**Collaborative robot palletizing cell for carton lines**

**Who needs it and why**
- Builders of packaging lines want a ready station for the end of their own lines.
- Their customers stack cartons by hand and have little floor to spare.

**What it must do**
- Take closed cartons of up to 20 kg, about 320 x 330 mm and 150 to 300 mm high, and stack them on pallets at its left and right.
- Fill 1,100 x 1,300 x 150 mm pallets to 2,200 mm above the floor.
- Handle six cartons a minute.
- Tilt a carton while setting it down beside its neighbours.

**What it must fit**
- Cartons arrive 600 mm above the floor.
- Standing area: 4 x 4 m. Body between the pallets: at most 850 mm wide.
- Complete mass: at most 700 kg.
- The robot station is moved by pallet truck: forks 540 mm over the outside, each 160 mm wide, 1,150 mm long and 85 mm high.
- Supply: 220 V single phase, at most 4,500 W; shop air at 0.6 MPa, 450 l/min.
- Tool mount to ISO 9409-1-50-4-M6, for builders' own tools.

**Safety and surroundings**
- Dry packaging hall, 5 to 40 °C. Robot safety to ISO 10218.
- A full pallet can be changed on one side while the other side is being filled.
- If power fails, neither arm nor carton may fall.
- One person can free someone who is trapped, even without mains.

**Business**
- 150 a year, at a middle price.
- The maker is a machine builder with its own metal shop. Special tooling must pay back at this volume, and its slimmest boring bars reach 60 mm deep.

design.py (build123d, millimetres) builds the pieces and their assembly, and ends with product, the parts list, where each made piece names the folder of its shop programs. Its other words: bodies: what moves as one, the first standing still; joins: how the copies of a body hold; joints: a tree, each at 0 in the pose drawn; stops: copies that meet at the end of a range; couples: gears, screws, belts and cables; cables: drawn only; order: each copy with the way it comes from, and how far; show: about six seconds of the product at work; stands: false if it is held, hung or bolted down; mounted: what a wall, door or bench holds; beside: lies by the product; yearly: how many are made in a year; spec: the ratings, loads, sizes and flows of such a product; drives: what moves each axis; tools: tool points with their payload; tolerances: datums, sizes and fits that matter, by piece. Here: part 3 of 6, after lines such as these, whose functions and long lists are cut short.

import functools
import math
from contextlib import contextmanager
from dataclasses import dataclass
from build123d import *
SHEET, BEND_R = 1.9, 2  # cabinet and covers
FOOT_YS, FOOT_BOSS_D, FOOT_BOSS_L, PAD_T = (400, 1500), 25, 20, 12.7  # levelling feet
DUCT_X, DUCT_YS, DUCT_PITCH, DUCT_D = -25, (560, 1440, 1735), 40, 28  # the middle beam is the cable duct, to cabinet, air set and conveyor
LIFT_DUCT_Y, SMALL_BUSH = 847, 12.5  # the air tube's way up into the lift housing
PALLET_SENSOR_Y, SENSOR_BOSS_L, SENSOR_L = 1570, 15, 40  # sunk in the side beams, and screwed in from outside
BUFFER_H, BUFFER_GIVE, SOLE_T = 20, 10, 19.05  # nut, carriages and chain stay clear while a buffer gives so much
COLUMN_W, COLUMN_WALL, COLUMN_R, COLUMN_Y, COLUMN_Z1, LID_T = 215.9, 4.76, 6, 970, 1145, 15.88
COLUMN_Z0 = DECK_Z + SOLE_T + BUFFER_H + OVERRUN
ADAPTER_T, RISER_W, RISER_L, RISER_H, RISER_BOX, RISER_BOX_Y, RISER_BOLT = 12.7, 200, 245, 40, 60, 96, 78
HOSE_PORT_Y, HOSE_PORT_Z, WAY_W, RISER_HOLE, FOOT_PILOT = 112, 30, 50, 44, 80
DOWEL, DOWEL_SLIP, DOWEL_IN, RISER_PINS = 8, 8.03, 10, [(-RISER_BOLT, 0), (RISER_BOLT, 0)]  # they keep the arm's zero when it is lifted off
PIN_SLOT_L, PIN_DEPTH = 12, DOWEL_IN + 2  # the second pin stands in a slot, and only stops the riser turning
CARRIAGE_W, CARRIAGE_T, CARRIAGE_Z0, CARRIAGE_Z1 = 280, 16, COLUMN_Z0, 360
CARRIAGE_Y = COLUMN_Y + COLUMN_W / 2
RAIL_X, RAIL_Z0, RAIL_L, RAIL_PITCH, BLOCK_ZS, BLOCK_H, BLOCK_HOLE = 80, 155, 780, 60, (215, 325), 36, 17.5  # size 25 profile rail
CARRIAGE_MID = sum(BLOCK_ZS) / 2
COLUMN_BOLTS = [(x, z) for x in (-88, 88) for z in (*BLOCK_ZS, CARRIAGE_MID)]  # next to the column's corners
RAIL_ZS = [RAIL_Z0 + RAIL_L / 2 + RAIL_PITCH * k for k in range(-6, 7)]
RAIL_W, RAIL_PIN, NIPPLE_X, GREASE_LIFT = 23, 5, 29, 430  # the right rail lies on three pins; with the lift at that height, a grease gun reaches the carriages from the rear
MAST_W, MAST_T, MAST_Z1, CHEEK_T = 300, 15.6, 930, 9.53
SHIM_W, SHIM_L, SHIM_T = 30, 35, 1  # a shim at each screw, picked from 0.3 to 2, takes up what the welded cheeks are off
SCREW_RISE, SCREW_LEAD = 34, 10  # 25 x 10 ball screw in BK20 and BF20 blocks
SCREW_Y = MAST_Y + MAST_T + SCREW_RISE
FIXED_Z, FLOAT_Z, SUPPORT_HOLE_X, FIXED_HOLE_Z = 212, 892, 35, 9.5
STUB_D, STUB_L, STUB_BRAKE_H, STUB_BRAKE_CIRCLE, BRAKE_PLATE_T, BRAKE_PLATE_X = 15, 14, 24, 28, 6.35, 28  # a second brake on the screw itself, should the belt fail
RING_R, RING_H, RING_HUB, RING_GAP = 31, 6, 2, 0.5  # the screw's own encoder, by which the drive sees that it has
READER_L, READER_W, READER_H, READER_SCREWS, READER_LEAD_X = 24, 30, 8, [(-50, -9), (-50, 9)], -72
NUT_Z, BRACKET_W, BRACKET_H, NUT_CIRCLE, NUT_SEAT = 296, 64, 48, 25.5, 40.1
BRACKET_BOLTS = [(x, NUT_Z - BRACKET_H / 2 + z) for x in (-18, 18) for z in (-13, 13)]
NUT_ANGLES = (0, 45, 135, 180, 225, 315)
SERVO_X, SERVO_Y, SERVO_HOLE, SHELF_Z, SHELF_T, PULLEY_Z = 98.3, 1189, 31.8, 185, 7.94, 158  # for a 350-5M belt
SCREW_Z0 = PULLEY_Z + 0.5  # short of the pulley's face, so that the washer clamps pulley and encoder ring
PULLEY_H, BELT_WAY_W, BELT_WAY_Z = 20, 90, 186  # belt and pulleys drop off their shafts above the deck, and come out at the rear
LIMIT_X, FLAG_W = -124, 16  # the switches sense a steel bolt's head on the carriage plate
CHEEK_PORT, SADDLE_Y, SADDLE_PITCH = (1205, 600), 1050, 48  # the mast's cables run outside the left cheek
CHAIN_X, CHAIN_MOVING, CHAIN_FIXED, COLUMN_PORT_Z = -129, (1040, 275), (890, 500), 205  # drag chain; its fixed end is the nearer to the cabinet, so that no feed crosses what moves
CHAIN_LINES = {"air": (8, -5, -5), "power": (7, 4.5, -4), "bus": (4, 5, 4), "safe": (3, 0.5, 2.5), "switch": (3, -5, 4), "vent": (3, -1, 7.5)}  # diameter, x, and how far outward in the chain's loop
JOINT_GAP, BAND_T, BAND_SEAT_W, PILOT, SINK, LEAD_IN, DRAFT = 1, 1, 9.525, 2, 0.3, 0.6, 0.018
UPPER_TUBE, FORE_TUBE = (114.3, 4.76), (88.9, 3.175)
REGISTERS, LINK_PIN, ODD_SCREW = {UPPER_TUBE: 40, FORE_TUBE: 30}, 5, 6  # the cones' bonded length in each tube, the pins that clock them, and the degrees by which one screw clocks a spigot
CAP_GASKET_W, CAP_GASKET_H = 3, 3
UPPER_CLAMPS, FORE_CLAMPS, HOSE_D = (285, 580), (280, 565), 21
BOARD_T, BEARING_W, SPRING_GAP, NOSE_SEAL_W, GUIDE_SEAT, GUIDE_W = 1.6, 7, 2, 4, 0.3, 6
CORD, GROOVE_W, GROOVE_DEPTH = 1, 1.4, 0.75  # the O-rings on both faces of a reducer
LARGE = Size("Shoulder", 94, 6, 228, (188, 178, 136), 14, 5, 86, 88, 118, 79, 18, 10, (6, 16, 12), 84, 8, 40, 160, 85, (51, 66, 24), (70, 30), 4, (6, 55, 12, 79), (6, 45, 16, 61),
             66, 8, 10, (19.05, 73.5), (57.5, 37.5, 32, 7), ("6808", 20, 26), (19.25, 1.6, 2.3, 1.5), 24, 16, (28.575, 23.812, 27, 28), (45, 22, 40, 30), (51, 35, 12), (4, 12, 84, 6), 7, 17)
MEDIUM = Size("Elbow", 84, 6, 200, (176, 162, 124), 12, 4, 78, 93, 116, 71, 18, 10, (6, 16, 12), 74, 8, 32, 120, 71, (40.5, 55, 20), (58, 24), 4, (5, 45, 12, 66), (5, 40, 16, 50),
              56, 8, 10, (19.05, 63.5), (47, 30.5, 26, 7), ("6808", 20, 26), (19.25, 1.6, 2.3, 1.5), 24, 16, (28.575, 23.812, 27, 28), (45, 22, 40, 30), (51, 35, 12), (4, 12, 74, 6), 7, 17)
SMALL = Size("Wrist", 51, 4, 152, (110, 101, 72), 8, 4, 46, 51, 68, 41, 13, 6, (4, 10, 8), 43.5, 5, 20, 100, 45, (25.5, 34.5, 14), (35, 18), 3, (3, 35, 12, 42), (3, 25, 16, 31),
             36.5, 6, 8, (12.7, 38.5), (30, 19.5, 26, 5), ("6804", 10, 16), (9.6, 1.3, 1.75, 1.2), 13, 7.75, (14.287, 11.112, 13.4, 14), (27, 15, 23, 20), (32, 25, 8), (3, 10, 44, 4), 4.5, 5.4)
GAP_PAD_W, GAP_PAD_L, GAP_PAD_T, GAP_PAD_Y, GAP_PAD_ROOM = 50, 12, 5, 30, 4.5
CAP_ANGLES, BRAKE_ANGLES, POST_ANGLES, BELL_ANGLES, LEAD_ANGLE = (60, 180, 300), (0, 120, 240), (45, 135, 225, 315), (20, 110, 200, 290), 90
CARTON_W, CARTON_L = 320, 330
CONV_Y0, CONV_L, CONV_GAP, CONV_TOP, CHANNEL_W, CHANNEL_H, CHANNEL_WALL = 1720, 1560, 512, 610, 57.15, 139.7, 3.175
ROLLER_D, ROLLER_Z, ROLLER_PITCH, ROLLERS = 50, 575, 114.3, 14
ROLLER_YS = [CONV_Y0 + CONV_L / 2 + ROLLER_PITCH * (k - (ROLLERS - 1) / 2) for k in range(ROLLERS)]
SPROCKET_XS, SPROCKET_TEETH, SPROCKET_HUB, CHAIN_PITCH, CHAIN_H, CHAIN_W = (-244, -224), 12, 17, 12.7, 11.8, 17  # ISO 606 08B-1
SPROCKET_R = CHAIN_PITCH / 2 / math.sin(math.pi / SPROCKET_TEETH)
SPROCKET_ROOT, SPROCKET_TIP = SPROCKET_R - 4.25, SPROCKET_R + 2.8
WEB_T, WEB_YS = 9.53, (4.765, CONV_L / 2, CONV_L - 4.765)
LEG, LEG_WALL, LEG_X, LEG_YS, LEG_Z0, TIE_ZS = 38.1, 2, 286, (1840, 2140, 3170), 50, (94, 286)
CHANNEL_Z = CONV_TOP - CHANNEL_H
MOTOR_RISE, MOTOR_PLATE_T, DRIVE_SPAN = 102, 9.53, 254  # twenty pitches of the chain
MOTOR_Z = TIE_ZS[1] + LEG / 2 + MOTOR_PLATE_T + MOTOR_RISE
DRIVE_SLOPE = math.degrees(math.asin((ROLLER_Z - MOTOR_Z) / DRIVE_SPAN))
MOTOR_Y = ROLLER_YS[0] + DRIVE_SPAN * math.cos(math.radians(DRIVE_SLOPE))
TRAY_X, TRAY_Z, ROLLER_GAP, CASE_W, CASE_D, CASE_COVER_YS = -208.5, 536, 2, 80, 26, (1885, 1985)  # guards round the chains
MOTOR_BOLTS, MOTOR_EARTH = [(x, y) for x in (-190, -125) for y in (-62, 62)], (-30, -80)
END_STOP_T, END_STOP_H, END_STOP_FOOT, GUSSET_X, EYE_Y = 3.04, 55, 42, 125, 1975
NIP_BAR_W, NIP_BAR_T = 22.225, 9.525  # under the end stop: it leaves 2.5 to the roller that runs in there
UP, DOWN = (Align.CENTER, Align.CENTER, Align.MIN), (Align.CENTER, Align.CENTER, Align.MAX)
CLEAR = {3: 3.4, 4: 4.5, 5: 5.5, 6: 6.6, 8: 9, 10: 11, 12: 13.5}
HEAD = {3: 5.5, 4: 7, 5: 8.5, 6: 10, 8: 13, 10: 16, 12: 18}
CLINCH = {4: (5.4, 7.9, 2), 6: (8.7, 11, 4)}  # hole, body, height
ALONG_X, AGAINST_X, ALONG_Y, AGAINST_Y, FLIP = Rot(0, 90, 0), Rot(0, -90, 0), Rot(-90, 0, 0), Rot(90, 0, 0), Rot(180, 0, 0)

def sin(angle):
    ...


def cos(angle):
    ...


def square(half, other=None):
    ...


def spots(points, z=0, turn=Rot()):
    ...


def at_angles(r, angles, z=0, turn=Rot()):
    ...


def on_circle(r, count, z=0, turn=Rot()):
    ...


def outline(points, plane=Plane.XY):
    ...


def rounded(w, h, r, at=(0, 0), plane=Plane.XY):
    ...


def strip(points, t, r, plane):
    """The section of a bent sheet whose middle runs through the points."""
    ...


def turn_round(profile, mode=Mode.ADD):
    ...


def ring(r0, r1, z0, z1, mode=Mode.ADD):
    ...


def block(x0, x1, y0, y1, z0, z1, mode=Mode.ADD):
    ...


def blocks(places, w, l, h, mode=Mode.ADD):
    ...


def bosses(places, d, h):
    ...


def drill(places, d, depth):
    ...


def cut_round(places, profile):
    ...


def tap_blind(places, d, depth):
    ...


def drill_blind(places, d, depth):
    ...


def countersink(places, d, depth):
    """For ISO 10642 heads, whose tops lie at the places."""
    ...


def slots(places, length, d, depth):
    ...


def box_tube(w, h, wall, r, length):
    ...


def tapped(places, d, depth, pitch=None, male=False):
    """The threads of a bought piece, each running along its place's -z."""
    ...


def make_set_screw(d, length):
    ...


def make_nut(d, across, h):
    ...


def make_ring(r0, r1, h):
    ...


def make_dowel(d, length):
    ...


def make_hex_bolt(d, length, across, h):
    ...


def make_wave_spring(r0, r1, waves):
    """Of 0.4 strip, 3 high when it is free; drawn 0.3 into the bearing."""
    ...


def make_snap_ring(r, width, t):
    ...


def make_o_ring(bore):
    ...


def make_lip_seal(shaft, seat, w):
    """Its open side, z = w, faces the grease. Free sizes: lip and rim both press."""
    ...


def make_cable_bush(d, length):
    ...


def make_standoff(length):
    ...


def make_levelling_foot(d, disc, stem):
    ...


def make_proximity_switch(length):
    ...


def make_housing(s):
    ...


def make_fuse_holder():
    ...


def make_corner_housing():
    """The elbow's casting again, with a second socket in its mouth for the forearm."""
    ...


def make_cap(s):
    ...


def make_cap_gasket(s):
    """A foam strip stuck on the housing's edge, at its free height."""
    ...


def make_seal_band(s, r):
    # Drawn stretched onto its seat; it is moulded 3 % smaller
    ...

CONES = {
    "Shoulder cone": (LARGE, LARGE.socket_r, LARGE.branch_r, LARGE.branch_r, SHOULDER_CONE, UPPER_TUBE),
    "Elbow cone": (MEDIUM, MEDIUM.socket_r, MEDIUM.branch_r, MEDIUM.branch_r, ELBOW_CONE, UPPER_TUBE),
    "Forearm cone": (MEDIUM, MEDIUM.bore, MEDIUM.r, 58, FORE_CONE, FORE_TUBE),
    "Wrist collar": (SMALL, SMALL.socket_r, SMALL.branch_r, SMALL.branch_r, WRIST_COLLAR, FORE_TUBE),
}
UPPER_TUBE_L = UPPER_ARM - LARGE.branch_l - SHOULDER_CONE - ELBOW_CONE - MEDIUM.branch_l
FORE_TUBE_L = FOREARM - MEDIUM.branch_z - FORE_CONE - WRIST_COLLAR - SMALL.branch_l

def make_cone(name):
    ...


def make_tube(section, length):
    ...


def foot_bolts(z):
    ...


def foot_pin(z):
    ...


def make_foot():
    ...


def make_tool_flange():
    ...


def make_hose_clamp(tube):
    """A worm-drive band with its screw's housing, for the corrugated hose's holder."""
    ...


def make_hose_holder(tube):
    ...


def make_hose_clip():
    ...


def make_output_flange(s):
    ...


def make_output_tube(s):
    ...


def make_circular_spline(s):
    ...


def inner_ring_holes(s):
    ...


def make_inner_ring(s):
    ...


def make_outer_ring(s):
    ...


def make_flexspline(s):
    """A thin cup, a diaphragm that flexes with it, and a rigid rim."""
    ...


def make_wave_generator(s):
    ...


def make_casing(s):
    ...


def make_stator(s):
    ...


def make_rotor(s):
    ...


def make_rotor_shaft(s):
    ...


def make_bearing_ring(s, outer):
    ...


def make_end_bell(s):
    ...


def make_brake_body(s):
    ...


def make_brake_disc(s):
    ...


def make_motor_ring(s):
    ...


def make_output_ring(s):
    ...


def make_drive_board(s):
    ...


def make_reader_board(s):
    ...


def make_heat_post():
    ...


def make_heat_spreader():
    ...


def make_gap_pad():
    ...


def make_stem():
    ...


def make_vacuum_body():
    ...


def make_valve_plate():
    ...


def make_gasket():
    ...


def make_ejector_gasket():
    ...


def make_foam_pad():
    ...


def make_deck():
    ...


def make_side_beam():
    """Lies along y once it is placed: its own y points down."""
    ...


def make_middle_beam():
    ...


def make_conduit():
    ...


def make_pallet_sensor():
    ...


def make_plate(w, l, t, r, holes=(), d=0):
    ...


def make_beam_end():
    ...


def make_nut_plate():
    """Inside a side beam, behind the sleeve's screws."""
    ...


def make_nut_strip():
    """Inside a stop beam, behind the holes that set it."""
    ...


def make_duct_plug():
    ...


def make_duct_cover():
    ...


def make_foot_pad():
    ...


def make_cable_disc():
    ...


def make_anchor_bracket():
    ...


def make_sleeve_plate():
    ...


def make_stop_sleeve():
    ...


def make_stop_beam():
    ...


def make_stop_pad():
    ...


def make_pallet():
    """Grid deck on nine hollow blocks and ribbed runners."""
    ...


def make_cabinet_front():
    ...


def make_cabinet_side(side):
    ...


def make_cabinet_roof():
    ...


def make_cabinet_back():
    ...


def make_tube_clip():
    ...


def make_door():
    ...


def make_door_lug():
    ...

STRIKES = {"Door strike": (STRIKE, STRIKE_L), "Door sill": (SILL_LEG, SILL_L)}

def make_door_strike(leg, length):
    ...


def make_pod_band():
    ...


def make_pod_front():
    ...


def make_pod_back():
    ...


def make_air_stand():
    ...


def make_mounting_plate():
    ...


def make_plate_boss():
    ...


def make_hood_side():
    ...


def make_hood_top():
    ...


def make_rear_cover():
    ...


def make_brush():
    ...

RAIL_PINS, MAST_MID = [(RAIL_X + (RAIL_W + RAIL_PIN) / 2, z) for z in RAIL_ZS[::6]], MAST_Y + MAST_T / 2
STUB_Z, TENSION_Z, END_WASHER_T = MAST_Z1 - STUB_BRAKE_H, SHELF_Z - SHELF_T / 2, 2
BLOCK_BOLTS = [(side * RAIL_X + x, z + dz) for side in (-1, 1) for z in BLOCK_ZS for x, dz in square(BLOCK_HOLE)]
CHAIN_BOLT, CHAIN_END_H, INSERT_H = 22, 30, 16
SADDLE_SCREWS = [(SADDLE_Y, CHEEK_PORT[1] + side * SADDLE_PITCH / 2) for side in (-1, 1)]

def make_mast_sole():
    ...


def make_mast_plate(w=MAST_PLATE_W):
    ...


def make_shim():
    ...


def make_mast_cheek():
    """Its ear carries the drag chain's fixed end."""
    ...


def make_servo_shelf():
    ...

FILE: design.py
def make_tension_plate():
    """Slides under the shelf, and takes the servo's four screws and the bolt that draws the belt tight."""
    with BuildPart() as part:
        add(make_plate(82, 82, SHELF_T, 4, square(SERVO_HOLE), 6))
        drill([Pos(0, 0, SHELF_T)], 40, SHELF_T)
        tap_blind([Pos(41, 0, SHELF_T / 2) * ALONG_X], 5, 14)
    return part.part


def brake_plate_screws(z):
    return spots([(x, MAST_MID - SCREW_Y) for x in (-BRAKE_PLATE_X, BRAKE_PLATE_X)], z)


def make_brake_plate():
    top = BRAKE_PLATE_T - SINK
    with BuildPart() as part:
        extrude(rounded(82, 92, 6, (0, -8)), BRAKE_PLATE_T)
        countersink(brake_plate_screws(top), 6, top)
        countersink(at_angles(STUB_BRAKE_CIRCLE, BRAKE_ANGLES, top), 4, top)
    return part.part


def stub_brake_holes():
    return at_angles(STUB_BRAKE_CIRCLE, BRAKE_ANGLES, STUB_BRAKE_H)


def make_stub_brake():
    with BuildPart() as part:
        turn_round([(13, 0), (33, 0, 0.5), (33, STUB_BRAKE_H), (13, STUB_BRAKE_H), (13, 9), (24, 9), (24, 5), (13, 5)])
        drill(stub_brake_holes(), 4, 10)
    return part.part


def make_stub_brake_disc():
    """Its hub slides onto the flat of the screw's stub."""
    with BuildPart() as part:
        ring(STUB_D / 2 + 0.02, 12.5, 0, STUB_L)
        ring(12, 23.5, 5.2, 8.8)
        block(STUB_D / 2 - 0.98, STUB_D / 2 + 1, -5, 5, 0, STUB_L)
    return part.part


def rail_section(off):
    flank = RAIL_W / 2 + off
    half = [(flank, 0), (flank, -12), (flank - 2.5, -15), (flank, -18), (flank, -22 - off, 1.5)]
    return outline(half + [(-x, *rest) for x, *rest in half[::-1]])


def make_rail():
    holes = [Pos(0, -22, z - RAIL_Z0) * AGAINST_Y for z in RAIL_ZS]
    with BuildPart() as part:
        extrude(rail_section(0), RAIL_L, dir=(0, 0, 1))
        cut_round(holes, [(0, 0), (5.5, 0), (5.5, -9), (3.5, -9), (3.5, -22), (0, -22)])
    return part.part


def block_holes():
    return [Pos(x, -BLOCK_H, z) * AGAINST_Y for x, z in square(BLOCK_HOLE)]


def make_rail_block():
    with BuildPart() as part:
        block(-24, 24, -BLOCK_H, -5.5, -29, 29)
        block(-23, 23, 1 - BLOCK_H, -5.5, -42, 42)
        extrude(rail_section(0.03), 42, both=True, mode=Mode.SUBTRACT)
        drill(block_holes(), 6, 9)
        block(24, NIPPLE_X + 4, -26, -18, -4, 4)  # the angled grease nipple
        bosses([Pos(NIPPLE_X, -18, 0) * ALONG_Y], 6.5, 9)
    return part.part


def make_carriage_plate():
    with BuildPart() as part:
        extrude(rounded(CARRIAGE_W, CARRIAGE_Z1 - CARRIAGE_Z0, 6, (0, (CARRIAGE_Z0 + CARRIAGE_Z1) / 2)), CARRIAGE_T)
        for points, d in ((BLOCK_BOLTS, 6), (BRACKET_BOLTS, 8)):
            drill(spots(points, CARRIAGE_T), CLEAR[d], CARRIAGE_T)
            drill(spots(points, CARRIAGE_T), HEAD[d] + 1, d + 0.5)
        drill(spots(COLUMN_BOLTS + [(LIMIT_X, CARRIAGE_MID)], CARRIAGE_T), 10, CARRIAGE_T)
    return part.part


BRACKET_REACH = SCREW_Y - CARRIAGE_Y - CARRIAGE_T


def make_nut_bracket():
    with BuildPart() as part:
        block(-BRACKET_W / 2, BRACKET_W / 2, -BRACKET_REACH, 30, -BRACKET_H, 0)
        drill([Pos()], NUT_SEAT, BRACKET_H)
        tap_blind(at_angles(NUT_CIRCLE, NUT_ANGLES), 6, 15)
        tap_blind([Pos(x, -BRACKET_REACH, z - NUT_Z) * AGAINST_Y for x, z in BRACKET_BOLTS], 8, 20)
    return part.part


def make_ball_screw():
    seat, top, shoulder = FIXED_Z + 17.5, STUB_Z + STUB_L, PULLEY_Z + PULLEY_H + RING_HUB
    with BuildPart() as part:
        turn_round([(0, SCREW_Z0), (8.49, SCREW_Z0, 0.5), (8.49, shoulder), (10, shoulder), (10, seat), (12.5, seat), (12.5, FLOAT_Z - 13), (10, FLOAT_Z - 13),
                    (10, STUB_Z, 0.5), (STUB_D / 2, STUB_Z), (STUB_D / 2, top, 0.5), (0, top)])
        block(7.5, 10, -10, 10, PULLEY_Z, PULLEY_Z + PULLEY_H, Mode.SUBTRACT)
        block(STUB_D / 2 - 1, 10, -10, 10, STUB_Z, top, Mode.SUBTRACT)
        drill([Pos(0, 0, SCREW_Z0) * FLIP], 6, 14)
    return part.part


def make_ball_nut():
    with BuildPart() as part:
        turn_round([(12.55, -48), (20, -48, 1), (20, 0), (31, 0), (31, 12), (12.55, 12)])
        block(-40, 40, -24, 24, -48, 12, Mode.INTERSECT)
        drill(at_angles(NUT_CIRCLE, NUT_ANGLES, 12), CLEAR[6], 12)
    return part.part


def make_screw_ring():
    """Dished round the lock nut; its hub lies between the screw's shoulder and the pulley."""
    with BuildPart() as part:
        turn_round([(8.52, 0), (RING_R, 0), (RING_R, RING_H), (RING_R - 5, RING_H), (RING_R - 5, RING_HUB), (8.52, RING_HUB)])
    return part.part


def make_screw_reader():
    with BuildPart() as part:
        extrude(rounded(READER_L, READER_W, 2, (-RING_R - RING_GAP - READER_L / 2, 0)), -READER_H)
        drill(spots(READER_SCREWS), 4, READER_H)
    return part.part


def support_ridge(off, h):
    return [(14 + off, -h), (14 + off, -4), (17 + off, 0), (14 + off, 4), (14 + off, h)]


def make_support_block(h, zs):
    with BuildPart() as part:
        block(-44, 44, -SCREW_RISE, 16, -h, h)
        block(-26, 26, 16, 26, -h, h)
        turn_round([(0, -h)] + support_ridge(0.03, h) + [(0, h)], Mode.SUBTRACT)
        drill([Pos(x, 16, z) * ALONG_Y for x in (-SUPPORT_HOLE_X, SUPPORT_HOLE_X) for z in zs], CLEAR[8], SCREW_RISE + 16)
    return part.part


def make_support_ring(h, below):
    with BuildPart() as part:
        turn_round([(10, -h - below), (13.97, -h - below)] + support_ridge(-0.03, h)[1:] + [(10, h)])
    return part.part


BIG_PULLEY, SMALL_PULLEY, BELT_T = (40, 31.26, 17), (20, 15.35, 19), 1.2  # teeth, outside radius, bore: HTD 5M


def pulley_screw(bore):
    return Pos(bore / 2 + 4, 0, 10) * ALONG_X


def make_pulley(teeth, r, bore, flanged=False):
    """A sliding fit, with a set screw on the shaft's flat; a washer on the shaft's end keeps it up."""
    with BuildPart() as part:
        Cylinder(r, PULLEY_H, align=UP)
        drill(on_circle(r - 0.6, teeth, PULLEY_H), 3, PULLEY_H)
        if flanged:
            bosses([Pos(), Pos(0, 0, PULLEY_H - 1.5)], 2 * r + 6, 1.5)
        drill([Pos(0, 0, PULLEY_H)], bore + 0.04, PULLEY_H)
        block(bore / 2 - 0.98, bore / 2 + 1, -5, 5, 0, PULLEY_H)
        drill([Pos(r + 1, 0, 10) * ALONG_X], 4, r)
    return part.part


def loop(r0, r1, span):
    """The outline that a belt or chain takes round two wheels on the x axis."""
    lean = math.degrees(math.acos((r0 - r1) / span))
    a, b = [(r0 * cos(lean), side * r0 * sin(lean)) for side in (1, -1)], [(span + r1 * cos(lean), side * r1 * sin(lean)) for side in (1, -1)]
    with BuildSketch() as sketch:
        with BuildLine():
            ThreePointArc(a[0], (-r0, 0), a[1])
            Line(a[1], b[1])
            ThreePointArc(b[1], (span + r1, 0), b[0])
            Line(b[0], a[0])
        make_face()
    return sketch.sketch


def make_lift_belt():
    span = math.hypot(SERVO_X, SERVO_Y - SCREW_Y)
    with BuildPart() as part:
        extrude(loop(BIG_PULLEY[1] + BELT_T, SMALL_PULLEY[1] + BELT_T, span), 15)
        extrude(loop(BIG_PULLEY[1], SMALL_PULLEY[1], span), 15, mode=Mode.SUBTRACT)
    return part.part


def motor_shaft(r, out, off):
    """A motor's shaft from its tip, with the collar that its bearing holds."""
    return [(0, -out), (r + off, -out), (r + off, 10 - off), (r + 4 + off, 10 - off), (r + 4 + off, 20 + off), (r + off, 20 + off), (r + off, 60 + off), (0, 60 + off)]


def make_servo():
    with BuildPart() as part:
        extrude(rounded(80, 80, 4), 14)
        extrude(outline([(x, y, 14) for x, y in ((-40, -40), (40, -40), (40, 40), (-40, 40))]), 150)
        bosses([Pos(0, 0, 150)], 72, 18)
        bosses([FLIP], 70, 3)
        blocks([Pos(-46, 0, z) for z in (100, 152)], 22, 22, 18)
        turn_round(motor_shaft(9.51, 3, 0.03), Mode.SUBTRACT)
        drill(spots(square(SERVO_HOLE), 14), CLEAR[6], 14)
        drill(spots(square(SERVO_HOLE), 150), 13, 136)
    return part.part


def make_motor_shaft(out):
    with BuildPart() as part:
        turn_round(motor_shaft(9.51, out, 0))
        block(8.5, 10, -10, 10, -out, 20.5 - out, Mode.SUBTRACT)
        drill([Pos(0, 0, -out) * FLIP], 6, 14)
    return part.part


def make_buffer():
    with BuildPart() as part:
        Box(BRACKET_W - 6, MAST_T - 0.6, BUFFER_H, align=UP)
    return part.part


def chain_holes(x, turn):
    return [Pos(x, y, -CHAIN_END_H / 2) * turn for y in (-CHAIN_BOLT, CHAIN_BOLT)]


def make_chain_end(d):
    w = abs(CHAIN_X) - COLUMN_W / 2
    with BuildPart() as part:
        block(-w, 14, -30, 30, -CHAIN_END_H, 0)
        blocks([Pos(0, 0, -CHAIN_END_H)], 25, 26, CHAIN_END_H, Mode.SUBTRACT)
        drill(chain_holes(14, ALONG_X), d, w + 14)
    return part.part


def make_strain_relief():
    """A hole for each line; y points outward in the chain's loop."""
    with BuildPart() as part:
        Box(25.2, 26.2, INSERT_H)
        for d, x, out in CHAIN_LINES.values():
            drill([Pos(x, out, INSERT_H / 2)], d, INSERT_H)
    return part.part


def make_cable_saddle():
    with BuildPart() as part:
        extrude(rounded(14, SADDLE_PITCH + 12, 3), 2)
        block(-7, 7, -17, 17, 0, 20)
        block(-7, 7, -15, 15, 0, 18, Mode.SUBTRACT)
        drill(spots([(0, z - CHEEK_PORT[1]) for _, z in SADDLE_SCREWS], 2), CLEAR[4], 2)
    return part.part


def make_column():
    half, y = COLUMN_W / 2, CHAIN_MOVING[0] - COLUMN_Y
    with BuildPart() as part:
        box_tube(COLUMN_W, COLUMN_W, COLUMN_WALL, COLUMN_R, COLUMN_Z1 - LID_T - COLUMN_Z0)
        drill([Pos(x, half, z - COLUMN_Z0) * ALONG_Y for x, z in COLUMN_BOLTS], CLEAR[10], COLUMN_WALL)
        drill([Pos(x, -half, z - COLUMN_Z0) * AGAINST_Y for x, z in COLUMN_BOLTS], 20, COLUMN_WALL)  # the driver's way
        drill([Pos(-half, y, COLUMN_PORT_Z - COLUMN_Z0) * AGAINST_X], DUCT_D, COLUMN_WALL)
        drill([Pos(0, y, CHAIN_MOVING[1] - COLUMN_Z0) * p for p in chain_holes(-half, AGAINST_X)], 4, COLUMN_WALL)
    return part.part


def make_column_lid():
    with BuildPart() as part:
        add(make_plate(COLUMN_W, COLUMN_W, LID_T, COLUMN_R, square(RISER_BOLT), 12))
        slots([Pos(0, 30, LID_T) * Rot(0, 0, 90)], 60 + WAY_W, WAY_W, LID_T)
        drill(spots(RISER_PINS, LID_T), DOWEL, LID_T)
    return part.part


def riser_outline():
    return rounded(RISER_W, RISER_L, 4, (0, (RISER_L - RISER_W) / 2))


def make_adapter_plate():
    with BuildPart() as part:
        extrude(riser_outline(), ADAPTER_T)
        drill(spots(square(RISER_BOLT), ADAPTER_T), CLEAR[12], ADAPTER_T)
        drill(spots(RISER_PINS, ADAPTER_T), CLEAR[DOWEL], ADAPTER_T)
        slots([Pos(0, 30, ADAPTER_T) * Rot(0, 0, 90)], 60 + WAY_W, WAY_W, ADAPTER_T)
    return part.part


RISER_WAY = (40, HOSE_PORT_Y + 40, RISER_H - 8)  # width, length and depth of the pocket underneath


def make_riser():
    w, l, depth = RISER_WAY
    with BuildPart() as part:
        extrude(riser_outline(), RISER_BOX)
        block(-RISER_W, RISER_W, -RISER_W, RISER_BOX_Y, RISER_H, RISER_BOX, Mode.SUBTRACT)
        extrude(rounded(w, l, 12, (0, (l - w) / 2)), depth, mode=Mode.SUBTRACT)
        drill([Pos(0, 0, RISER_H)], FOOT_PILOT, 4)
        drill([Pos(0, 0, RISER_H)], RISER_HOLE, RISER_H)
        drill(spots(square(RISER_BOLT), RISER_H), CLEAR[12], RISER_H)
        tap_blind(foot_bolts(RISER_H), 10, 20)
        drill_blind(foot_pin(RISER_H), DOWEL, PIN_DEPTH)
        drill_blind(spots(RISER_PINS[:1], 0, FLIP), DOWEL_SLIP, PIN_DEPTH)
        slots(spots(RISER_PINS[1:], 0, FLIP), PIN_SLOT_L, DOWEL_SLIP, PIN_DEPTH)
        port = Pos(RISER_W / 2, HOSE_PORT_Y, HOSE_PORT_Z) * ALONG_X
        cut_round([port], [(0, 0), (10, 0), (10, -14), (9.25, -14), (9.25, -RISER_W / 2), (0, -RISER_W / 2 - 5.56)])  # M20 x 1.5
    return part.part


def make_hose_fitting():
    with BuildPart() as part:
        turn_round([(7, -10), (10, -10), (10, 0), (15, 0), (15, 34, 2), (HOSE_D / 2 + 0.5, 34), (HOSE_D / 2 + 0.5, 6), (7, 6)])
    return part.part


# ---------------------------------------------------------------- conveyor
CHANNEL_MID, COVER_X, WEB_H = CONV_TOP - CHANNEL_H / 2, CONV_GAP / 2 + CHANNEL_W, CHANNEL_H - 2 * CHANNEL_WALL
CARTON_Y = COLUMN_Y + 1057
END_STOP_Y = CARTON_Y - CARTON_L / 2 - 1
END_STOP_SCREW_Y, COVER_SCREW_ZS = END_STOP_Y - 28, (-48, 48)
CONV_MID, NIP_BAR_L = CONV_Y0 + CONV_L / 2, CONV_GAP / 2 - TRAY_X - 3
GUARDS = {  # where each starts and ends, and its screws from its ends
    "Short chain guard": (CONV_Y0, END_STOP_Y - END_STOP_FOOT - 2, 22), "Front chain guard": (END_STOP_Y + 3, CONV_MID, 50), "Rear chain guard": (CONV_MID, CONV_Y0 + CONV_L, 50),
}
EYE_SCREW_YS = (EYE_Y - 11, EYE_Y + 11)
GUARD_SCREW_YS = [y for start, end, edge in GUARDS.values() for y in (start + edge, end - edge)]


def flange_nuts(side):
    """The clinch nuts in a conveyor side's flanges: thread, y, and 1 for the upper flange or -1 for the lower."""
    small = [(y, 1) for y in EYE_SCREW_YS] if side > 0 else [(y, 1) for y in GUARD_SCREW_YS] + [(y, -1) for y in CASE_COVER_YS]
    return [(6, END_STOP_SCREW_Y, 1)] + [(4, y, flange) for y, flange in small]


def make_conveyor_rail(side):
    """x from the web's inner face, y along the conveyor, z from its middle; the left one goes in upside down."""
    with BuildPart() as part:
        block(0, CHANNEL_W, 0, CONV_L, -CHANNEL_H / 2, CHANNEL_H / 2)
        block(CHANNEL_WALL, CHANNEL_W, 0, CONV_L, -WEB_H / 2, WEB_H / 2, Mode.SUBTRACT)
        drill([Pos(0, y - CONV_Y0, side * (ROLLER_Z - CHANNEL_MID)) * AGAINST_X for y in ROLLER_YS], CLEAR[8], CHANNEL_WALL)
        for d, y, flange in flange_nuts(side):
            drill([Rot(0, 90 - 90 * side * flange, 0) * Pos(side * flange * (LEG_X - CONV_GAP / 2), y - CONV_Y0, CHANNEL_H / 2)], CLINCH[d][0], CHANNEL_WALL)
    return part.part


def make_rail_web():
    with BuildPart() as part:
        block(CHANNEL_WALL, CHANNEL_W, -WEB_T / 2, WEB_T / 2, -WEB_H / 2, WEB_H / 2)
        tap_blind([Pos(CHANNEL_W, 0, z) * ALONG_X for z in COVER_SCREW_ZS], 4, 9)
    return part.part


def cover_screws():
    return [(y - CONV_L / 2, z) for y in WEB_YS for z in COVER_SCREW_ZS]


def make_rail_cover():
    return make_plate(CONV_L, CHANNEL_H, SHEET, 1, cover_screws(), CLEAR[4])


def make_frame_tube(length):
    with BuildPart() as part:
        box_tube(LEG, LEG, LEG_WALL, 4, length)
    return part.part


FRAME_TUBES = {"Conveyor leg": CHANNEL_Z - LEG_Z0, "Short leg": CHANNEL_Z - TIE_ZS[1] + LEG / 2, "Cross tie": 2 * LEG_X - LEG, "Side tie": LEG_YS[1] - LEG_YS[0] - LEG,
               "Spine tie": LEG_YS[2] - LEG_YS[0] - LEG, "Rail tie": CONV_GAP}


def make_motor_plate():
    y0, y1 = LEG_YS[0] - LEG / 2 - MOTOR_Y, LEG_YS[1] + LEG / 2 - MOTOR_Y
    with BuildPart() as part:
        extrude(rounded(240, y1 - y0 - 12, 6, (-130, (y0 + y1) / 2)), MOTOR_PLATE_T)
        drill(spots(MOTOR_BOLTS, MOTOR_PLATE_T), 8, MOTOR_PLATE_T)
        drill(spots([MOTOR_EARTH], MOTOR_PLATE_T), 6, MOTOR_PLATE_T)
    return part.part


GEARBOX_X = -212


def make_gearmotor():
    face = Pos(GEARBOX_X, 0, 0) * ALONG_X
    with BuildPart() as part:
        extrude(rounded(108, 108, 14, plane=Plane(face)), 110)
        block(GEARBOX_X + 8, GEARBOX_X + 102, -44, 44, -MOTOR_RISE, 0)
        block(GEARBOX_X + 8, GEARBOX_X + 102, -78, 78, -MOTOR_RISE, 12 - MOTOR_RISE)
        bosses([face], 100, 245)
        blocks([face * Pos(0, 0, 112) * p for p in on_circle(50, 16)], 6, 3, 105)
        with Locations(face * Pos(0, 0, 222)):
            Cylinder(54, 58, align=UP)
        fillet(part.edges().group_by(Axis.X)[-1], 12)
        block(GEARBOX_X + 130, GEARBOX_X + 200, 45, 85, -30, 30)
        cut_round([face], motor_shaft(9.51, 1, 0.03))
        slots(spots(MOTOR_BOLTS, 12 - MOTOR_RISE, Rot(0, 0, 90)), 17, CLEAR[8], 12)  # for the chain's tension
    return part.part


def sprocket_teeth(z):
    tooth = [(SPROCKET_ROOT + 0.2, -0.3), (SPROCKET_TIP, -0.06), (SPROCKET_TIP, 0.06), (SPROCKET_ROOT + 0.2, 0.3)]
    return outline([(r * cos((k + a) * 360 / SPROCKET_TEETH), r * sin((k + a) * 360 / SPROCKET_TEETH)) for k in range(SPROCKET_TEETH) for r, a in tooth], Plane.XY.offset(z))


SPROCKET_SCREW = Pos(13.5, 0, 7) * ALONG_X


def make_motor_sprocket():
    """A sliding fit, with a set screw on the shaft's flat."""
    with BuildPart() as part:
        Cylinder(SPROCKET_HUB, 20)
        extrude(sprocket_teeth(0), 3.6, both=True)
        drill([Pos(0, 0, 10)], 19.04, 20)
        block(8.52, 10.5, -5, 5, -10, 10)
        drill([SPROCKET_SCREW * Pos(0, 0, 12)], 4, 18)
    return part.part


def axle_line(off):
    end = CONV_GAP / 2
    return [(7.5 + off, z) if not ridge else (10 + off, z) for side in (-1, 1) for z, ridge in sorted((side * (end - d), d == 30) for d in (26, 30, 34))]


def axle_holes():
    return [Pos(0, 0, CONV_GAP / 2), FLIP * Pos(0, 0, CONV_GAP / 2)]


def make_roller_axle():
    end = CONV_GAP / 2
    with BuildPart() as part:
        turn_round([(0, -end), (7.5, -end)] + axle_line(0) + [(7.5, end), (0, end)])
        drill(axle_holes(), 8, 18)
    return part.part


def make_roller():
    end, r, line = CONV_GAP / 2 - 2, ROLLER_D / 2, axle_line(0.04)
    with BuildPart() as part:
        turn_round([(7.54, -end)] + line[:3] + [(7.54, 44 - end), (r - 1.5, 44 - end), (r - 1.5, end - 44), (7.54, end - 44)] + line[3:] + [(7.54, end), (r, end, 1), (r, 42 - end), (SPROCKET_HUB, 42 - end), (SPROCKET_HUB, -end)])
        for x in SPROCKET_XS:
            extrude(sprocket_teeth(x), 3.6, both=True)
        drill([Pos(0, 0, 40 - end)], 15.08, 40)
        turn_round([(0, line[0][1])] + line[:3] + [(0, line[2][1])], Mode.SUBTRACT)
    return part.part


def make_chain(span):
    band = lambda r: loop(r, r, span)
    with BuildPart() as part:
        extrude(band(SPROCKET_R + CHAIN_H / 2), CHAIN_W / 2, both=True)
        extrude(band(SPROCKET_R - CHAIN_H / 2), CHAIN_W / 2, both=True, mode=Mode.SUBTRACT)
        extrude(band(SPROCKET_TIP), 3.9, both=True, mode=Mode.SUBTRACT)
    return part.part


def make_guard(name):
    """Lies on the left side's flange; its lip follows the upper half of each roller, as the tray does the lower."""
    start, end, edge = GUARDS[name]
    lip, z = LEG_X + TRAY_X + 0.6 + SHEET / 2, ROLLER_Z - CONV_TOP
    with BuildPart() as part:
        extrude(strip([(-20, SHEET / 2), (lip, SHEET / 2), (lip, z + 2)], SHEET, BEND_R, Plane.XZ), end - start, dir=(0, 1, 0))
        drill([Pos(lip + SHEET, y - start, z) * ALONG_X for y in ROLLER_YS if start < y < end], ROLLER_D + 2 * ROLLER_GAP, 2 * SHEET)
        drill(spots([(0, edge), (0, end - start - edge)], SHEET), CLEAR[4], SHEET)
    return part.part


def make_chain_tray(end):
    """The front (-1) or rear (1) half: it closes the roller chains in from below, from the inside and at its end."""
    x, z, top, inset, slot = TRAY_X - SHEET / 2, TRAY_Z + SHEET / 2, CONV_TOP - 2, SHEET + BEND_R, ROLLER_D + 2 * ROLLER_GAP
    middle = CONV_MID
    wall = middle + end * (CONV_L - SHEET) / 2
    chain_y, half = ROLLER_YS[0] + (ROLLER_Z - TRAY_Z) * cos(DRIVE_SLOPE) / sin(DRIVE_SLOPE), (CASE_W / 2 - SHEET) / sin(DRIVE_SLOPE)
    with BuildPart() as part:
        extrude(strip([(-CONV_GAP / 2, z), (x, z), (x, top)], SHEET, BEND_R, Plane.XZ.offset(-middle)), CONV_L / 2 - inset, dir=(0, end, 0))
        extrude(strip([(wall, top), (wall, z), (middle, z)], SHEET, BEND_R, Plane.YZ.offset(-CONV_GAP / 2)), CONV_GAP / 2 + TRAY_X - inset, dir=(1, 0, 0))
        slots([Pos(TRAY_X, y, ROLLER_Z + slot / 2) * ALONG_X for y in ROLLER_YS if end * (y - middle) > 0], 2 * slot, slot, SHEET)
        if end < 0:
            block(-CONV_GAP / 2, CASE_D - SHEET - 1 - CONV_GAP / 2, chain_y - half, chain_y + half, TRAY_Z, top, Mode.SUBTRACT)
    return part.part


def make_chain_case():
    """A pan round the drive chain: x runs from the motor's shaft to the first roller, y upward."""
    half, inset = CASE_W / 2, SHEET + BEND_R
    reach = lambda y: (TRAY_Z - MOTOR_Z - y * cos(DRIVE_SLOPE)) / sin(DRIVE_SLOPE)
    flat, wall = half - inset, half - SHEET / 2
    with BuildPart() as part:
        extrude(outline([(-flat, -flat), (reach(-flat), -flat), (reach(half), flat), (-flat, flat)]), SHEET, dir=(0, 0, 1))
        for side, end in ((-1, reach(-flat)), (1, reach(half))):
            extrude(strip([(side * (flat - 10), SHEET / 2), (side * wall, SHEET / 2), (side * wall, CASE_D)], SHEET, BEND_R, Plane.YZ.offset(-flat)), end + flat, dir=(1, 0, 0))
        extrude(strip([(0, SHEET / 2), (-wall, SHEET / 2), (-wall, CASE_D)], SHEET, BEND_R, Plane.XZ), flat, both=True)
        extrude(outline([(reach(-flat), -flat), (reach(half), flat), (reach(-flat), flat)]), SHEET, dir=(0, 0, 1), mode=Mode.SUBTRACT)
        drill([Pos(0, 0, SHEET)], 30, SHEET)
    return part.part


def make_case_cover():
    """Hangs under the left side, and closes the pan below it."""
    y0, y1 = LEG_YS[0] + LEG / 2 + 2, MOTOR_Y + 58
    with BuildPart() as part:
        extrude(strip([(-CONV_GAP / 2 - SHEET / 2, MOTOR_Z - CHANNEL_Z - 58), (-CONV_GAP / 2 - SHEET / 2, -SHEET / 2), (-LEG_X - 12, -SHEET / 2)], SHEET, BEND_R, Plane.XZ.offset(-y0)), y1 - y0, dir=(0, 1, 0))
        drill(spots([(-LEG_X, y) for y in CASE_COVER_YS]), CLEAR[4], SHEET)
    return part.part


def make_end_stop():
    t = END_STOP_T
    with BuildPart() as part:
        extrude(strip([(-END_STOP_FOOT, t / 2), (-t / 2, t / 2), (-t / 2, END_STOP_H)], t, 4, Plane.YZ), COVER_X + SHEET + 0.5, both=True)
        drill(spots([(x, END_STOP_SCREW_Y - END_STOP_Y) for x in (-LEG_X, LEG_X)], t), CLEAR[6], t)
    return part.part


def make_nip_bar():
    with BuildPart() as part:
        Box(NIP_BAR_W, NIP_BAR_T, NIP_BAR_L, align=UP)
    return part.part


def make_gusset():
    t = END_STOP_T
    with BuildPart() as part:
        extrude(outline([(-t, t, 5), (-t, END_STOP_H - 2), (-t - 4, END_STOP_H - 2), (2 - END_STOP_FOOT, t + 4), (2 - END_STOP_FOOT, t)]), t)
    return part.part


def make_stop_ear():
    with BuildPart() as part:
        extrude(outline([(0, -32), (0, END_STOP_H), (-8, END_STOP_H), (-END_STOP_FOOT, 4), (-END_STOP_FOOT, -32)]), END_STOP_T)
    return part.part


def make_carton_sensor():
    with BuildPart() as part:
        extrude(rounded(24, 34, 2), 13)
        bosses([Pos(-12, 0, 7) * AGAINST_X], 8, 1)
        drill(spots([(0, y - EYE_Y) for y in EYE_SCREW_YS], 13), CLEAR[4], 13)
    return part.part


# ---------------------------------------------------------------- the list of pieces
WHITE, GREY, YELLOW, BLUE, BLACK, STEEL = "#e6e6e4 paint", "#bcbcba paint", "#e8b030 paint", "#2f82d2 plastic", "#1c1c1e plastic", "zinc steel"
MILD, COLD, ALU, CAST, INOX = "mild steel S235", "steel DC01", "aluminium 6061-T6", "aluminium A356", "stainless steel 304"
pieces, makers = {}, {}


def made(name, material, finish, make, *sizes):
    pieces[name], makers[name] = {"folder": name.lower().replace(" ", "_"), "material": material, "finish": finish}, functools.partial(make, *sizes)


def bought(name, what, finish, grams, make, *sizes, **more):
    pieces[name], makers[name] = {"bought": what, "finish": finish, **({"grams": grams} if grams else {}), **more}, functools.partial(make, *sizes)


made("Deck", MILD, WHITE, make_deck)
made("Side beam", MILD, GREY, make_side_beam)
made("Middle beam", MILD, GREY, make_middle_beam)
made("Beam end", MILD, GREY, make_beam_end)
made("Nut plate", MILD, GREY, make_nut_plate)
made("Nut strip", MILD, YELLOW, make_nut_strip)
made("Duct plug", MILD, GREY, make_duct_plug)
made("Duct cover", MILD, GREY, make_duct_cover)
made("Foot pad", MILD, GREY, make_foot_pad)
made("Cable disc", MILD, YELLOW, make_cable_disc)
made("Anchor bracket", MILD, YELLOW, make_anchor_bracket)
made("Sleeve plate", MILD, GREY, make_sleeve_plate)
made("Stop sleeve", MILD, GREY, make_stop_sleeve)
made("Stop beam", MILD, YELLOW, make_stop_beam)
made("Stop pad", MILD, YELLOW, make_stop_pad)
made("Air set stand", MILD, GREY, make_air_stand)
made("Stop beam end", MILD, YELLOW, make_beam_end)
pieces["Stop beam end"]["folder"] = "beam_end"

made("Cabinet front", COLD, GREY, make_cabinet_front)
made("Cabinet left side", COLD, GREY, make_cabinet_side, -1)
made("Cabinet right side", COLD, GREY, make_cabinet_side, 1)
made("Cabinet roof", COLD, GREY, make_cabinet_roof)
made("Cabinet back", COLD, GREY, make_cabinet_back)
made("Door", COLD, GREY, make_door)
made("Door lug", MILD, GREY, make_door_lug)
for name, sizes in STRIKES.items():
    made(name, MILD, GREY, make_door_strike, *sizes)
made("Plate boss", MILD, GREY, make_plate_boss)
made("Mounting plate", "galvanised steel DX51D", STEEL, make_mounting_plate)
made("Pod band", COLD, WHITE, make_pod_band)
made("Pod front", COLD, WHITE, make_pod_front)
made("Pod back", COLD, WHITE, make_pod_back)
made("Lift housing side", COLD, GREY, make_hood_side)
made("Lift housing top", COLD, GREY, make_hood_top)
made("Rear cover", COLD, GREY, make_rear_cover)
made("Mast sole", MILD, GREY, make_mast_sole)
made("Mast plate", MILD, "blackened steel", make_mast_plate)
made("Mast cheek", MILD, GREY, make_mast_cheek)
made("Servo shelf", MILD, GREY, make_servo_shelf)
made("Tension plate", MILD, STEEL, make_tension_plate)
made("Brake plate", MILD, STEEL, make_brake_plate)
made("Carriage plate", ALU, "aluminium", make_carriage_plate)
made("Nut bracket", ALU, "aluminium", make_nut_bracket)
made("Column", MILD, GREY, make_column)
made("Column lid", MILD, GREY, make_column_lid)
made("Adapter plate", MILD, GREY, make_adapter_plate)
made("Riser block", ALU, GREY, make_riser)
made("Arm foot", ALU, WHITE, make_foot)
made("Corner housing", CAST, WHITE, make_corner_housing)
made("Upper arm tube", ALU, WHITE, make_tube, UPPER_TUBE, UPPER_TUBE_L)
made("Forearm tube", ALU, WHITE, make_tube, FORE_TUBE, FORE_TUBE_L)
made("Heat post", ALU, "aluminium", make_heat_post)
made("Heat spreader", "aluminium 5052-H32", "aluminium", make_heat_spreader)
made("Tool flange", ALU, "#c8c8c8 paint", make_tool_flange)
for name in CONES:
    made(name, ALU, WHITE, make_cone, name)
made("Gripper stem", ALU, "aluminium", make_stem)
made("Vacuum body", ALU, "#1c1c1e anodised", make_vacuum_body)
made("Valve plate", "aluminium 5052-H32", "aluminium", make_valve_plate)
made("Gripper gasket", "rubber NBR", "black rubber", make_gasket)
made("Ejector gasket", "rubber NBR", "black rubber", make_ejector_gasket)
made("Foam suction pad", "foam", "black foam", make_foam_pad)
made("Left conveyor side", MILD, GREY, make_conveyor_rail, -1)
made("Right conveyor side", MILD, GREY, make_conveyor_rail, 1)
made("Side web", MILD, GREY, make_rail_web)
made("Side cover", COLD, GREY, make_rail_cover)
for name, length in FRAME_TUBES.items():
    made(name, MILD, GREY, make_frame_tube, length)
for name in GUARDS:
    made(name, COLD, GREY, make_guard, name)
made("Front chain tray", COLD, GREY, make_chain_tray, -1)
made("Rear chain tray", COLD, GREY, make_chain_tray, 1)
made("Chain case", COLD, GREY, make_chain_case)
made("Chain case cover", COLD, GREY, make_case_cover)
made("Motor plate", MILD, GREY, make_motor_plate)
made("End stop", INOX, "stainless steel", make_end_stop)
made("Nip bar", INOX, "stainless steel", make_nip_bar)
made("Stop gusset", INOX, "stainless steel", make_gusset)
made("Stop ear", INOX, "stainless steel", make_stop_ear)

JOINT_UNITS = {  # motor and its grams, grams of the reducer, brake and its grams, grams of a rotor bearing
    LARGE: ("115 x 32, 48 V, 6 N m, 1500 W", 1750, 5400, "24 V 6 N m", 620, 33),
    MEDIUM: ("94 x 26, 48 V, 3.2 N m, 800 W", 900, 3000, "24 V 3.5 N m", 620, 33),
    SMALL: ("60 x 26, 48 V, 0.9 N m, 250 W", 400, 810, "24 V 1 N m", 160, 18),
}
for s, (motor, motor_g, gear_g, brake, brake_g, bearing_g) in JOINT_UNITS.items():
    n, gear = s.name, f"strain wave reducer, hat type, size {s.gear}, ratio {s.ratio}, with crossed roller bearing and a rigid wave generator bored {2 * s.bearing[1] - 1}" + ", heavy-duty, momentary peak torque at least 1400 N m" * (s is LARGE)
    made(f"{n} housing", CAST, WHITE, make_housing, s)
    made(f"{n} cap", "ABS", BLUE, make_cap, s)
    made(f"{n} motor casing", ALU, "aluminium", make_casing, s)
    made(f"{n} end bell", ALU, "aluminium", make_end_bell, s)
    made(f"{n} rotor shaft", "steel C45", "steel", make_rotor_shaft, s)
    made(f"{n} output flange", ALU, "aluminium", make_output_flange, s)
    made(f"{n} output tube", INOX, "stainless steel", make_output_tube, s)
    bought(f"{n} circular spline", gear, "steel", round(0.24 * gear_g), make_circular_spline, s)
    bought(f"{n} output bearing inner ring", gear, "steel", round(0.24 * gear_g), make_inner_ring, s, threads=tapped(inner_ring_holes(s), s.output_screws[0], 0.6 * s.race[1]))
    bought(f"{n} output bearing outer ring", gear, "steel", round(0.29 * gear_g), make_outer_ring, s)
    bought(f"{n} flexspline", gear, "steel", round(0.08 * gear_g), make_flexspline, s)
    bought(f"{n} wave generator", gear, "steel", round(0.15 * gear_g), make_wave_generator, s)
    bought(f"{n} stator", f"frameless servo motor {motor}", "copper", round(0.75 * motor_g), make_stator, s)
    bought(f"{n} rotor", f"frameless servo motor {motor}", "blackened steel", round(0.25 * motor_g), make_rotor, s)
    bought(f"{n} brake", f"spring-applied disc brake {brake}", "blackened steel", round(0.85 * brake_g), make_brake_body, s)
    bought(f"{n} brake disc", f"spring-applied disc brake {brake}", "steel", round(0.15 * brake_g), make_brake_disc, s)
    bought(f"{n} shaft seal", f"rotary shaft seal {2 * s.seal_r:g} x {2 * s.bore:g}", "black rubber", round(s.bore / 5), make_lip_seal, s.seal_r, s.bore, s.spline_z + 1, material="rubber NBR")
    bought(f"{n} reducer O-ring", f"ORING {s.o_ring}x{CORD}", "black rubber", 0, make_o_ring, s.o_ring, material="rubber NBR")
    bought(f"{n} rim O-ring", f"ORING {s.rim_o_ring}x{CORD}", "black rubber", 0, make_o_ring, s.rim_o_ring, material="rubber NBR")
    bought(f"{n} cap gasket", f"self-adhesive EPDM foam strip {CAP_GASKET_W} x {CAP_GASKET_H}", "#d8d8d6 foam", round(s.r / 120, 1), make_cap_gasket, s, material="foam")
    bought(f"{n} seal band", f"flat rubber ring {2 * s.branch_r:g} x {s.spigot_l - 1} x 1 as fitted, moulded 3 % under", "#d8d8d6 rubber", round(s.branch_r / 8), make_seal_band, s, s.branch_r, material="silicone")
bought("Corner seal band", f"flat rubber ring {2 * MEDIUM.r:g} x {MEDIUM.spigot_l - 1} x 1 as fitted, moulded 3 % under", "#d8d8d6 rubber", 10, make_seal_band, MEDIUM, MEDIUM.r, material="silicone")
for s, n in ((LARGE, "Large"), (SMALL, "Small")):  # shoulder and elbow share what sits on the rotor shaft
    code, bore, seat = s.bearing
    what = f"sealed ball bearing {code}-2RS, {2 * bore} x {2 * seat} x {BEARING_W}"
    made(f"{n} drive board", "FR4", "green board", make_drive_board, s)
    bought(f"Bearing {code} inner ring", what, "steel", round(0.4 * JOINT_UNITS[s][5]), make_bearing_ring, s, False)
    bought(f"Bearing {code} outer ring", what, "steel", round(0.6 * JOINT_UNITS[s][5]), make_bearing_ring, s, True)
    bought(f"{n} wave spring", f"wave spring washer for a {2 * seat} bore, 3 high, {50 if s is LARGE else 85} N at {SPRING_GAP}", "steel", round(seat / 16, 1), make_wave_spring, seat - 3.6, seat - 0.2, 4 if s is LARGE else 3, material="spring steel", flexible=True)
    bought(f"{n} snap ring", f"snap ring DIN 9925 SW{2 * bore}", "blackened steel", 3.4 if s is LARGE else 1, make_snap_ring, s.clip[0], *s.clip[2:], material="spring steel", flexible=True)
    bought(f"{n} rotor seal", f"rotary shaft seal {2 * bore} x {2 * seat} x {BEARING_W}", "black rubber", round(bore / 3), make_lip_seal, bore, seat, BEARING_W, material="rubber FKM")
    bought(f"{n} nose seal", f"rotary shaft seal {2 * bore - 2} x {2 * s.nose_seat} x {NOSE_SEAL_W}", "black rubber", round(bore / 5), make_lip_seal, bore - 1, s.nose_seat, NOSE_SEAL_W, material="rubber FKM")
    bought(f"{n} support ring", f"PTFE guide ring for a {s.tube[3]} shaft", "white plastic", 2.8 if s is LARGE else 0.6, make_ring, s.tube[3] / 2 + 0.06, s.shaft_bore + GUIDE_SEAT + 0.04, GUIDE_W, material="PTFE")
    bought(f"{n} motor encoder ring", f"incremental magnetic encoder ring {2 * bore + 16}", "blackened steel", bore, lambda s=s: shifted(make_motor_ring(s), -s.ring_z))
    bought(f"{n} output encoder ring", f"absolute magnetic encoder ring {2 * bore + 4}", "blackened steel", bore // 2, lambda s=s: shifted(make_output_ring(s), -s.ring_z))
    bought(f"{n} encoder reader board", f"dual-track encoder read head board {2 * s.board_r:g}, 3.3 V" + ", two channels with safe position output PL d" * (s is LARGE), "green board", round(s.board_r / 2), make_reader_board, s)
    for length in s.posts[1:]:
        bought(f"Standoff M3x{length}", f"brass hexagon standoff M3 x {length}, male and female", "brass", round(0.18 * length, 1), make_standoff, length, material="brass C360",
               threads=tapped([Pos()], 3, 6, male=True) + tapped([Pos(0, 0, length)], 3, 6))
for tube, n in ((UPPER_TUBE, "Upper arm"), (FORE_TUBE, "Forearm")):
    what = f"conduit holder NW17 on a worm-drive band clamp for {tube[0]}"
    bought(f"{n} hose clamp", what, "stainless steel", 40, make_hose_clamp, tube, flexible=True)
    bought(f"{n} hose holder", what, BLACK, 30, make_hose_holder, tube)

made("Lead conduit", MILD, GREY, make_conduit)
bought("Gap pad", f"self-adhesive thermal gap pad {GAP_PAD_W} x {GAP_PAD_L} x {GAP_PAD_T}, 6 W/m K", "grey rubber", 9, make_gap_pad, material="silicone")
bought("Wrist fuse holder", "fuse holder with two keyed plugs and a blade fuse 15 A 58 V", BLACK, 16, make_fuse_holder)
bought("Link pin", f"ISO2338 {LINK_PIN}x10", WHITE, 0, make_dowel, LINK_PIN, 10)
bought("Foot dowel", f"ISO2338 {DOWEL}x20", "steel", 0, make_dowel, DOWEL, 20)
bought("Riser dowel", f"ISO2338 {DOWEL}x32", "steel", 0, make_dowel, DOWEL, 32)
bought("Gripper hose clip", "conduit clip NW17 with an M4 insert", BLACK, 12, make_hose_clip, threads=tapped([FLIP], 4, 10))

BARREL = tapped([Pos()], 22, 14, 1, True)
RAIL, BALL_SCREW, SERVO = f"profile rail HGR25 x {RAIL_L} with two HGL25CA carriages, greased from the side", "ball screw SFS2510, 25 x 10 lead, with flanged nut 60 long", "AC servo motor 80 frame 220 V 750 W 2.39 N m, brake 3.2 N m, absolute encoder"
GEARMOTOR, ROLLER, LOCK = "induction gear motor 220 V 200 W, 20:1, 24 N m", "conveyor roller 50 x 512 with double sprocket 08B 12 T", "swing handle cabinet lock 152 x 28"
ISOLATOR, SCREEN, LEGEND = "rotary mains isolator 32 A 250 V", "touchscreen panel 12 inch 24 V 20 W", "legend holder for a 22 mm button"
bought("Base levelling foot", "levelling foot M12 x 35, 50 across", STEEL, 95, make_levelling_foot, 50, 4, 47, threads=tapped([Pos(0, 0, 47)], 12, 35, male=True))
bought("Foot boss", f"threaded steel weld boss M12, {FOOT_BOSS_D} x {FOOT_BOSS_L}", GREY, 60, make_ring, 6, FOOT_BOSS_D / 2, FOOT_BOSS_L, threads=tapped([Pos(0, 0, FOOT_BOSS_L)], 12, FOOT_BOSS_L), material=MILD)
bought("Thin nut M12", "ISO4035 M12", STEEL, 0, make_nut, 12, 18, 6)
bought("Conveyor foot", "levelling foot M12 x 70, 85 across", STEEL, 380, make_levelling_foot, 85, 14, 85, threads=tapped([Pos(0, 0, 85)], 12, 63, male=True))
bought("Pallet sensor", "diffuse photoelectric sensor M12 x 1 with hexagon head and M8 plug, 24 V, 100 range", "nickel", 35, make_pallet_sensor, threads=tapped([Pos()], 12, SENSOR_L, 1, True))
bought("Sensor boss", f"threaded steel weld boss M12 x 1, {FOOT_BOSS_D} x {SENSOR_BOSS_L}", "steel", 44, make_ring, 6, FOOT_BOSS_D / 2, SENSOR_BOSS_L, threads=tapped([Pos(0, 0, SENSOR_BOSS_L)], 12, SENSOR_BOSS_L, 1))
bought("Lift limit switch", "inductive limit switch M12 x 1, 24 V, 4 range", "nickel", 35, make_proximity_switch, 44, threads=tapped([Pos()], 12, 44, 1, True))
bought("Switch flag with thread lock", "ISO4017 M10x12", STEEL, 0, make_hex_bolt, 10, 12, FLAG_W, 6.4)
bought("Pallet", "plastic grid pallet 1100 x 1300 x 150", "#1f3aa8 plastic", 18000, make_pallet, material="HDPE", prop=True)
bought("Lift rail", RAIL, "steel", 2470, make_rail)
bought("Lift carriage", RAIL, "steel", 420, make_rail_block, threads=tapped(block_holes(), 6, 9))
bought("Ball screw", BALL_SCREW, "steel", 2700, make_ball_screw, threads=tapped([Pos(0, 0, FIXED_Z - 19)], 20, 13, 1, True) + tapped([Pos(0, 0, SCREW_Z0) * FLIP], 6, 14))
bought("Screw brake", "spring-applied disc brake 24 V 4 N m, 66 across", "blackened steel", 470, make_stub_brake, threads=tapped(stub_brake_holes(), 4, 10))
bought("Screw brake disc", "spring-applied disc brake 24 V 4 N m, 66 across", "steel", 60, make_stub_brake_disc)
bought("Shaft end washer", f"shaft end washer 6.6 x 25 x {END_WASHER_T}", STEEL, 7, make_ring, 3.3, 12.5, END_WASHER_T)
bought("Tension bolt", "ISO4017 M5x30", STEEL, 0, make_hex_bolt, 5, 30, 8, 3.5)
bought("Rail pin", f"ISO2338 {RAIL_PIN}x16", "steel", 0, make_dowel, RAIL_PIN, 16)
bought("Ball nut", BALL_SCREW, "steel", 550, make_ball_nut)
bought("Fixed bearing block", "screw support BK20 with paired angular contact bearings", "blackened steel", 1100, make_support_block, 17.5, (-FIXED_HOLE_Z, FIXED_HOLE_Z))
bought("Fixed bearing inner ring", "screw support BK20 with paired angular contact bearings", "steel", 130, make_support_ring, 17.5, 3)
bought("Floating bearing block", "screw support BF20 with ball bearing", "blackened steel", 750, make_support_block, 13, (0,))
bought("Floating bearing inner ring", "screw support BF20 with ball bearing", "steel", 60, make_support_ring, 13, 0)
bought("Screw lock nut", "bearing lock nut M20 x 1", "blackened steel", 45, make_nut, 20, 30, 11, threads=tapped([Pos(0, 0, 11)], 20, 11, 1))
bought("Screw pulley", "timing pulley HTD 5M 40 teeth", "aluminium", 150, make_pulley, *BIG_PULLEY, threads=tapped([pulley_screw(BIG_PULLEY[2]) * Pos(0, 0, 3)], 4, 8))
bought("Servo pulley", "flanged timing pulley HTD 5M 20 teeth", "steel", 75, make_pulley, *SMALL_PULLEY, True, threads=tapped([pulley_screw(SMALL_PULLEY[2]) * Pos(0, 0, 1.8)], 4, 6.8))
bought("Set screw M4x5 with thread lock", "ISO4026 M4x5", "blackened steel", 0, make_set_screw, 4, 5)
bought("Lift belt", "toothed belt HTD 350-5M-15", "black rubber", 22, make_lift_belt, material="rubber CR")
bought("Lift servo", SERVO, BLACK, 3500, make_servo)
bought("Lift servo shaft", SERVO, "steel", 220, make_motor_shaft, SHELF_Z + SHELF_T - PULLEY_Z, threads=tapped([Pos(0, 0, PULLEY_Z - SHELF_Z - SHELF_T) * FLIP], 6, 14))
bought("Lift buffer", f"polyurethane buffer block 58 x 15 x {BUFFER_H}, 90 Shore A", "#c89a3c rubber", 21, make_buffer, material="TPU")
bought("Mast shim", f"slotted stainless shim {SHIM_L} x {SHIM_W} x {SHIM_T}, slot 9", "stainless steel", 7, make_shim, material=INOX)
bought("Pulley bolt with nylon patch", "ISO4017 M6x12", STEEL, 0, make_hex_bolt, 6, 12, 10, 4)
bought("Screw encoder ring", f"incremental magnetic encoder ring {2 * RING_R}, bored 17", "blackened steel", 70, make_screw_ring)
bought("Screw encoder head", "magnetic encoder read head 5 V, line driver output", BLACK, 14, make_screw_reader, threads=tapped(spots(READER_SCREWS), 4, READER_H))
bought("Strain relief insert", "slit strain relief insert for a drag chain 25 x 25, six lines", "grey rubber", 9, make_strain_relief, material="TPE")
bought("Tube clip", "push-in nylon clip for an 8 mm tube", BLACK, 1.4, make_tube_clip, material="PA6")
bought("Cable saddle", "nylon cable saddle 30 x 18", BLACK, 3, make_cable_saddle, material="PA6")
bought("Drag chain moving end", "end bracket of a drag chain 25 x 25, R75", BLACK, 40, make_chain_end, CLEAR[4])
bought("Drag chain fixed end", "tapped end bracket of a drag chain 25 x 25, R75", BLACK, 40, make_chain_end, 6, threads=tapped(chain_holes(CHAIN_X + COLUMN_W / 2, AGAINST_X), 6, 35))
bought("Cable bush", "press-in nylon cable bush 28, 25 inside", BLACK, 3, make_cable_bush, DUCT_D, 21, material="PA6")
bought("Short cable bush", "press-in nylon cable bush 28 x 10, 25 inside", BLACK, 2, make_cable_bush, DUCT_D, 10, material="PA6")
bought("Small cable bush", "press-in nylon cable bush 12.5, 9.5 inside", BLACK, 0.6, make_cable_bush, SMALL_BUSH, 6, material="PA6")
bought("Column brush", "self-adhesive brush strip frame 217 square", BLACK, 90, make_brush)
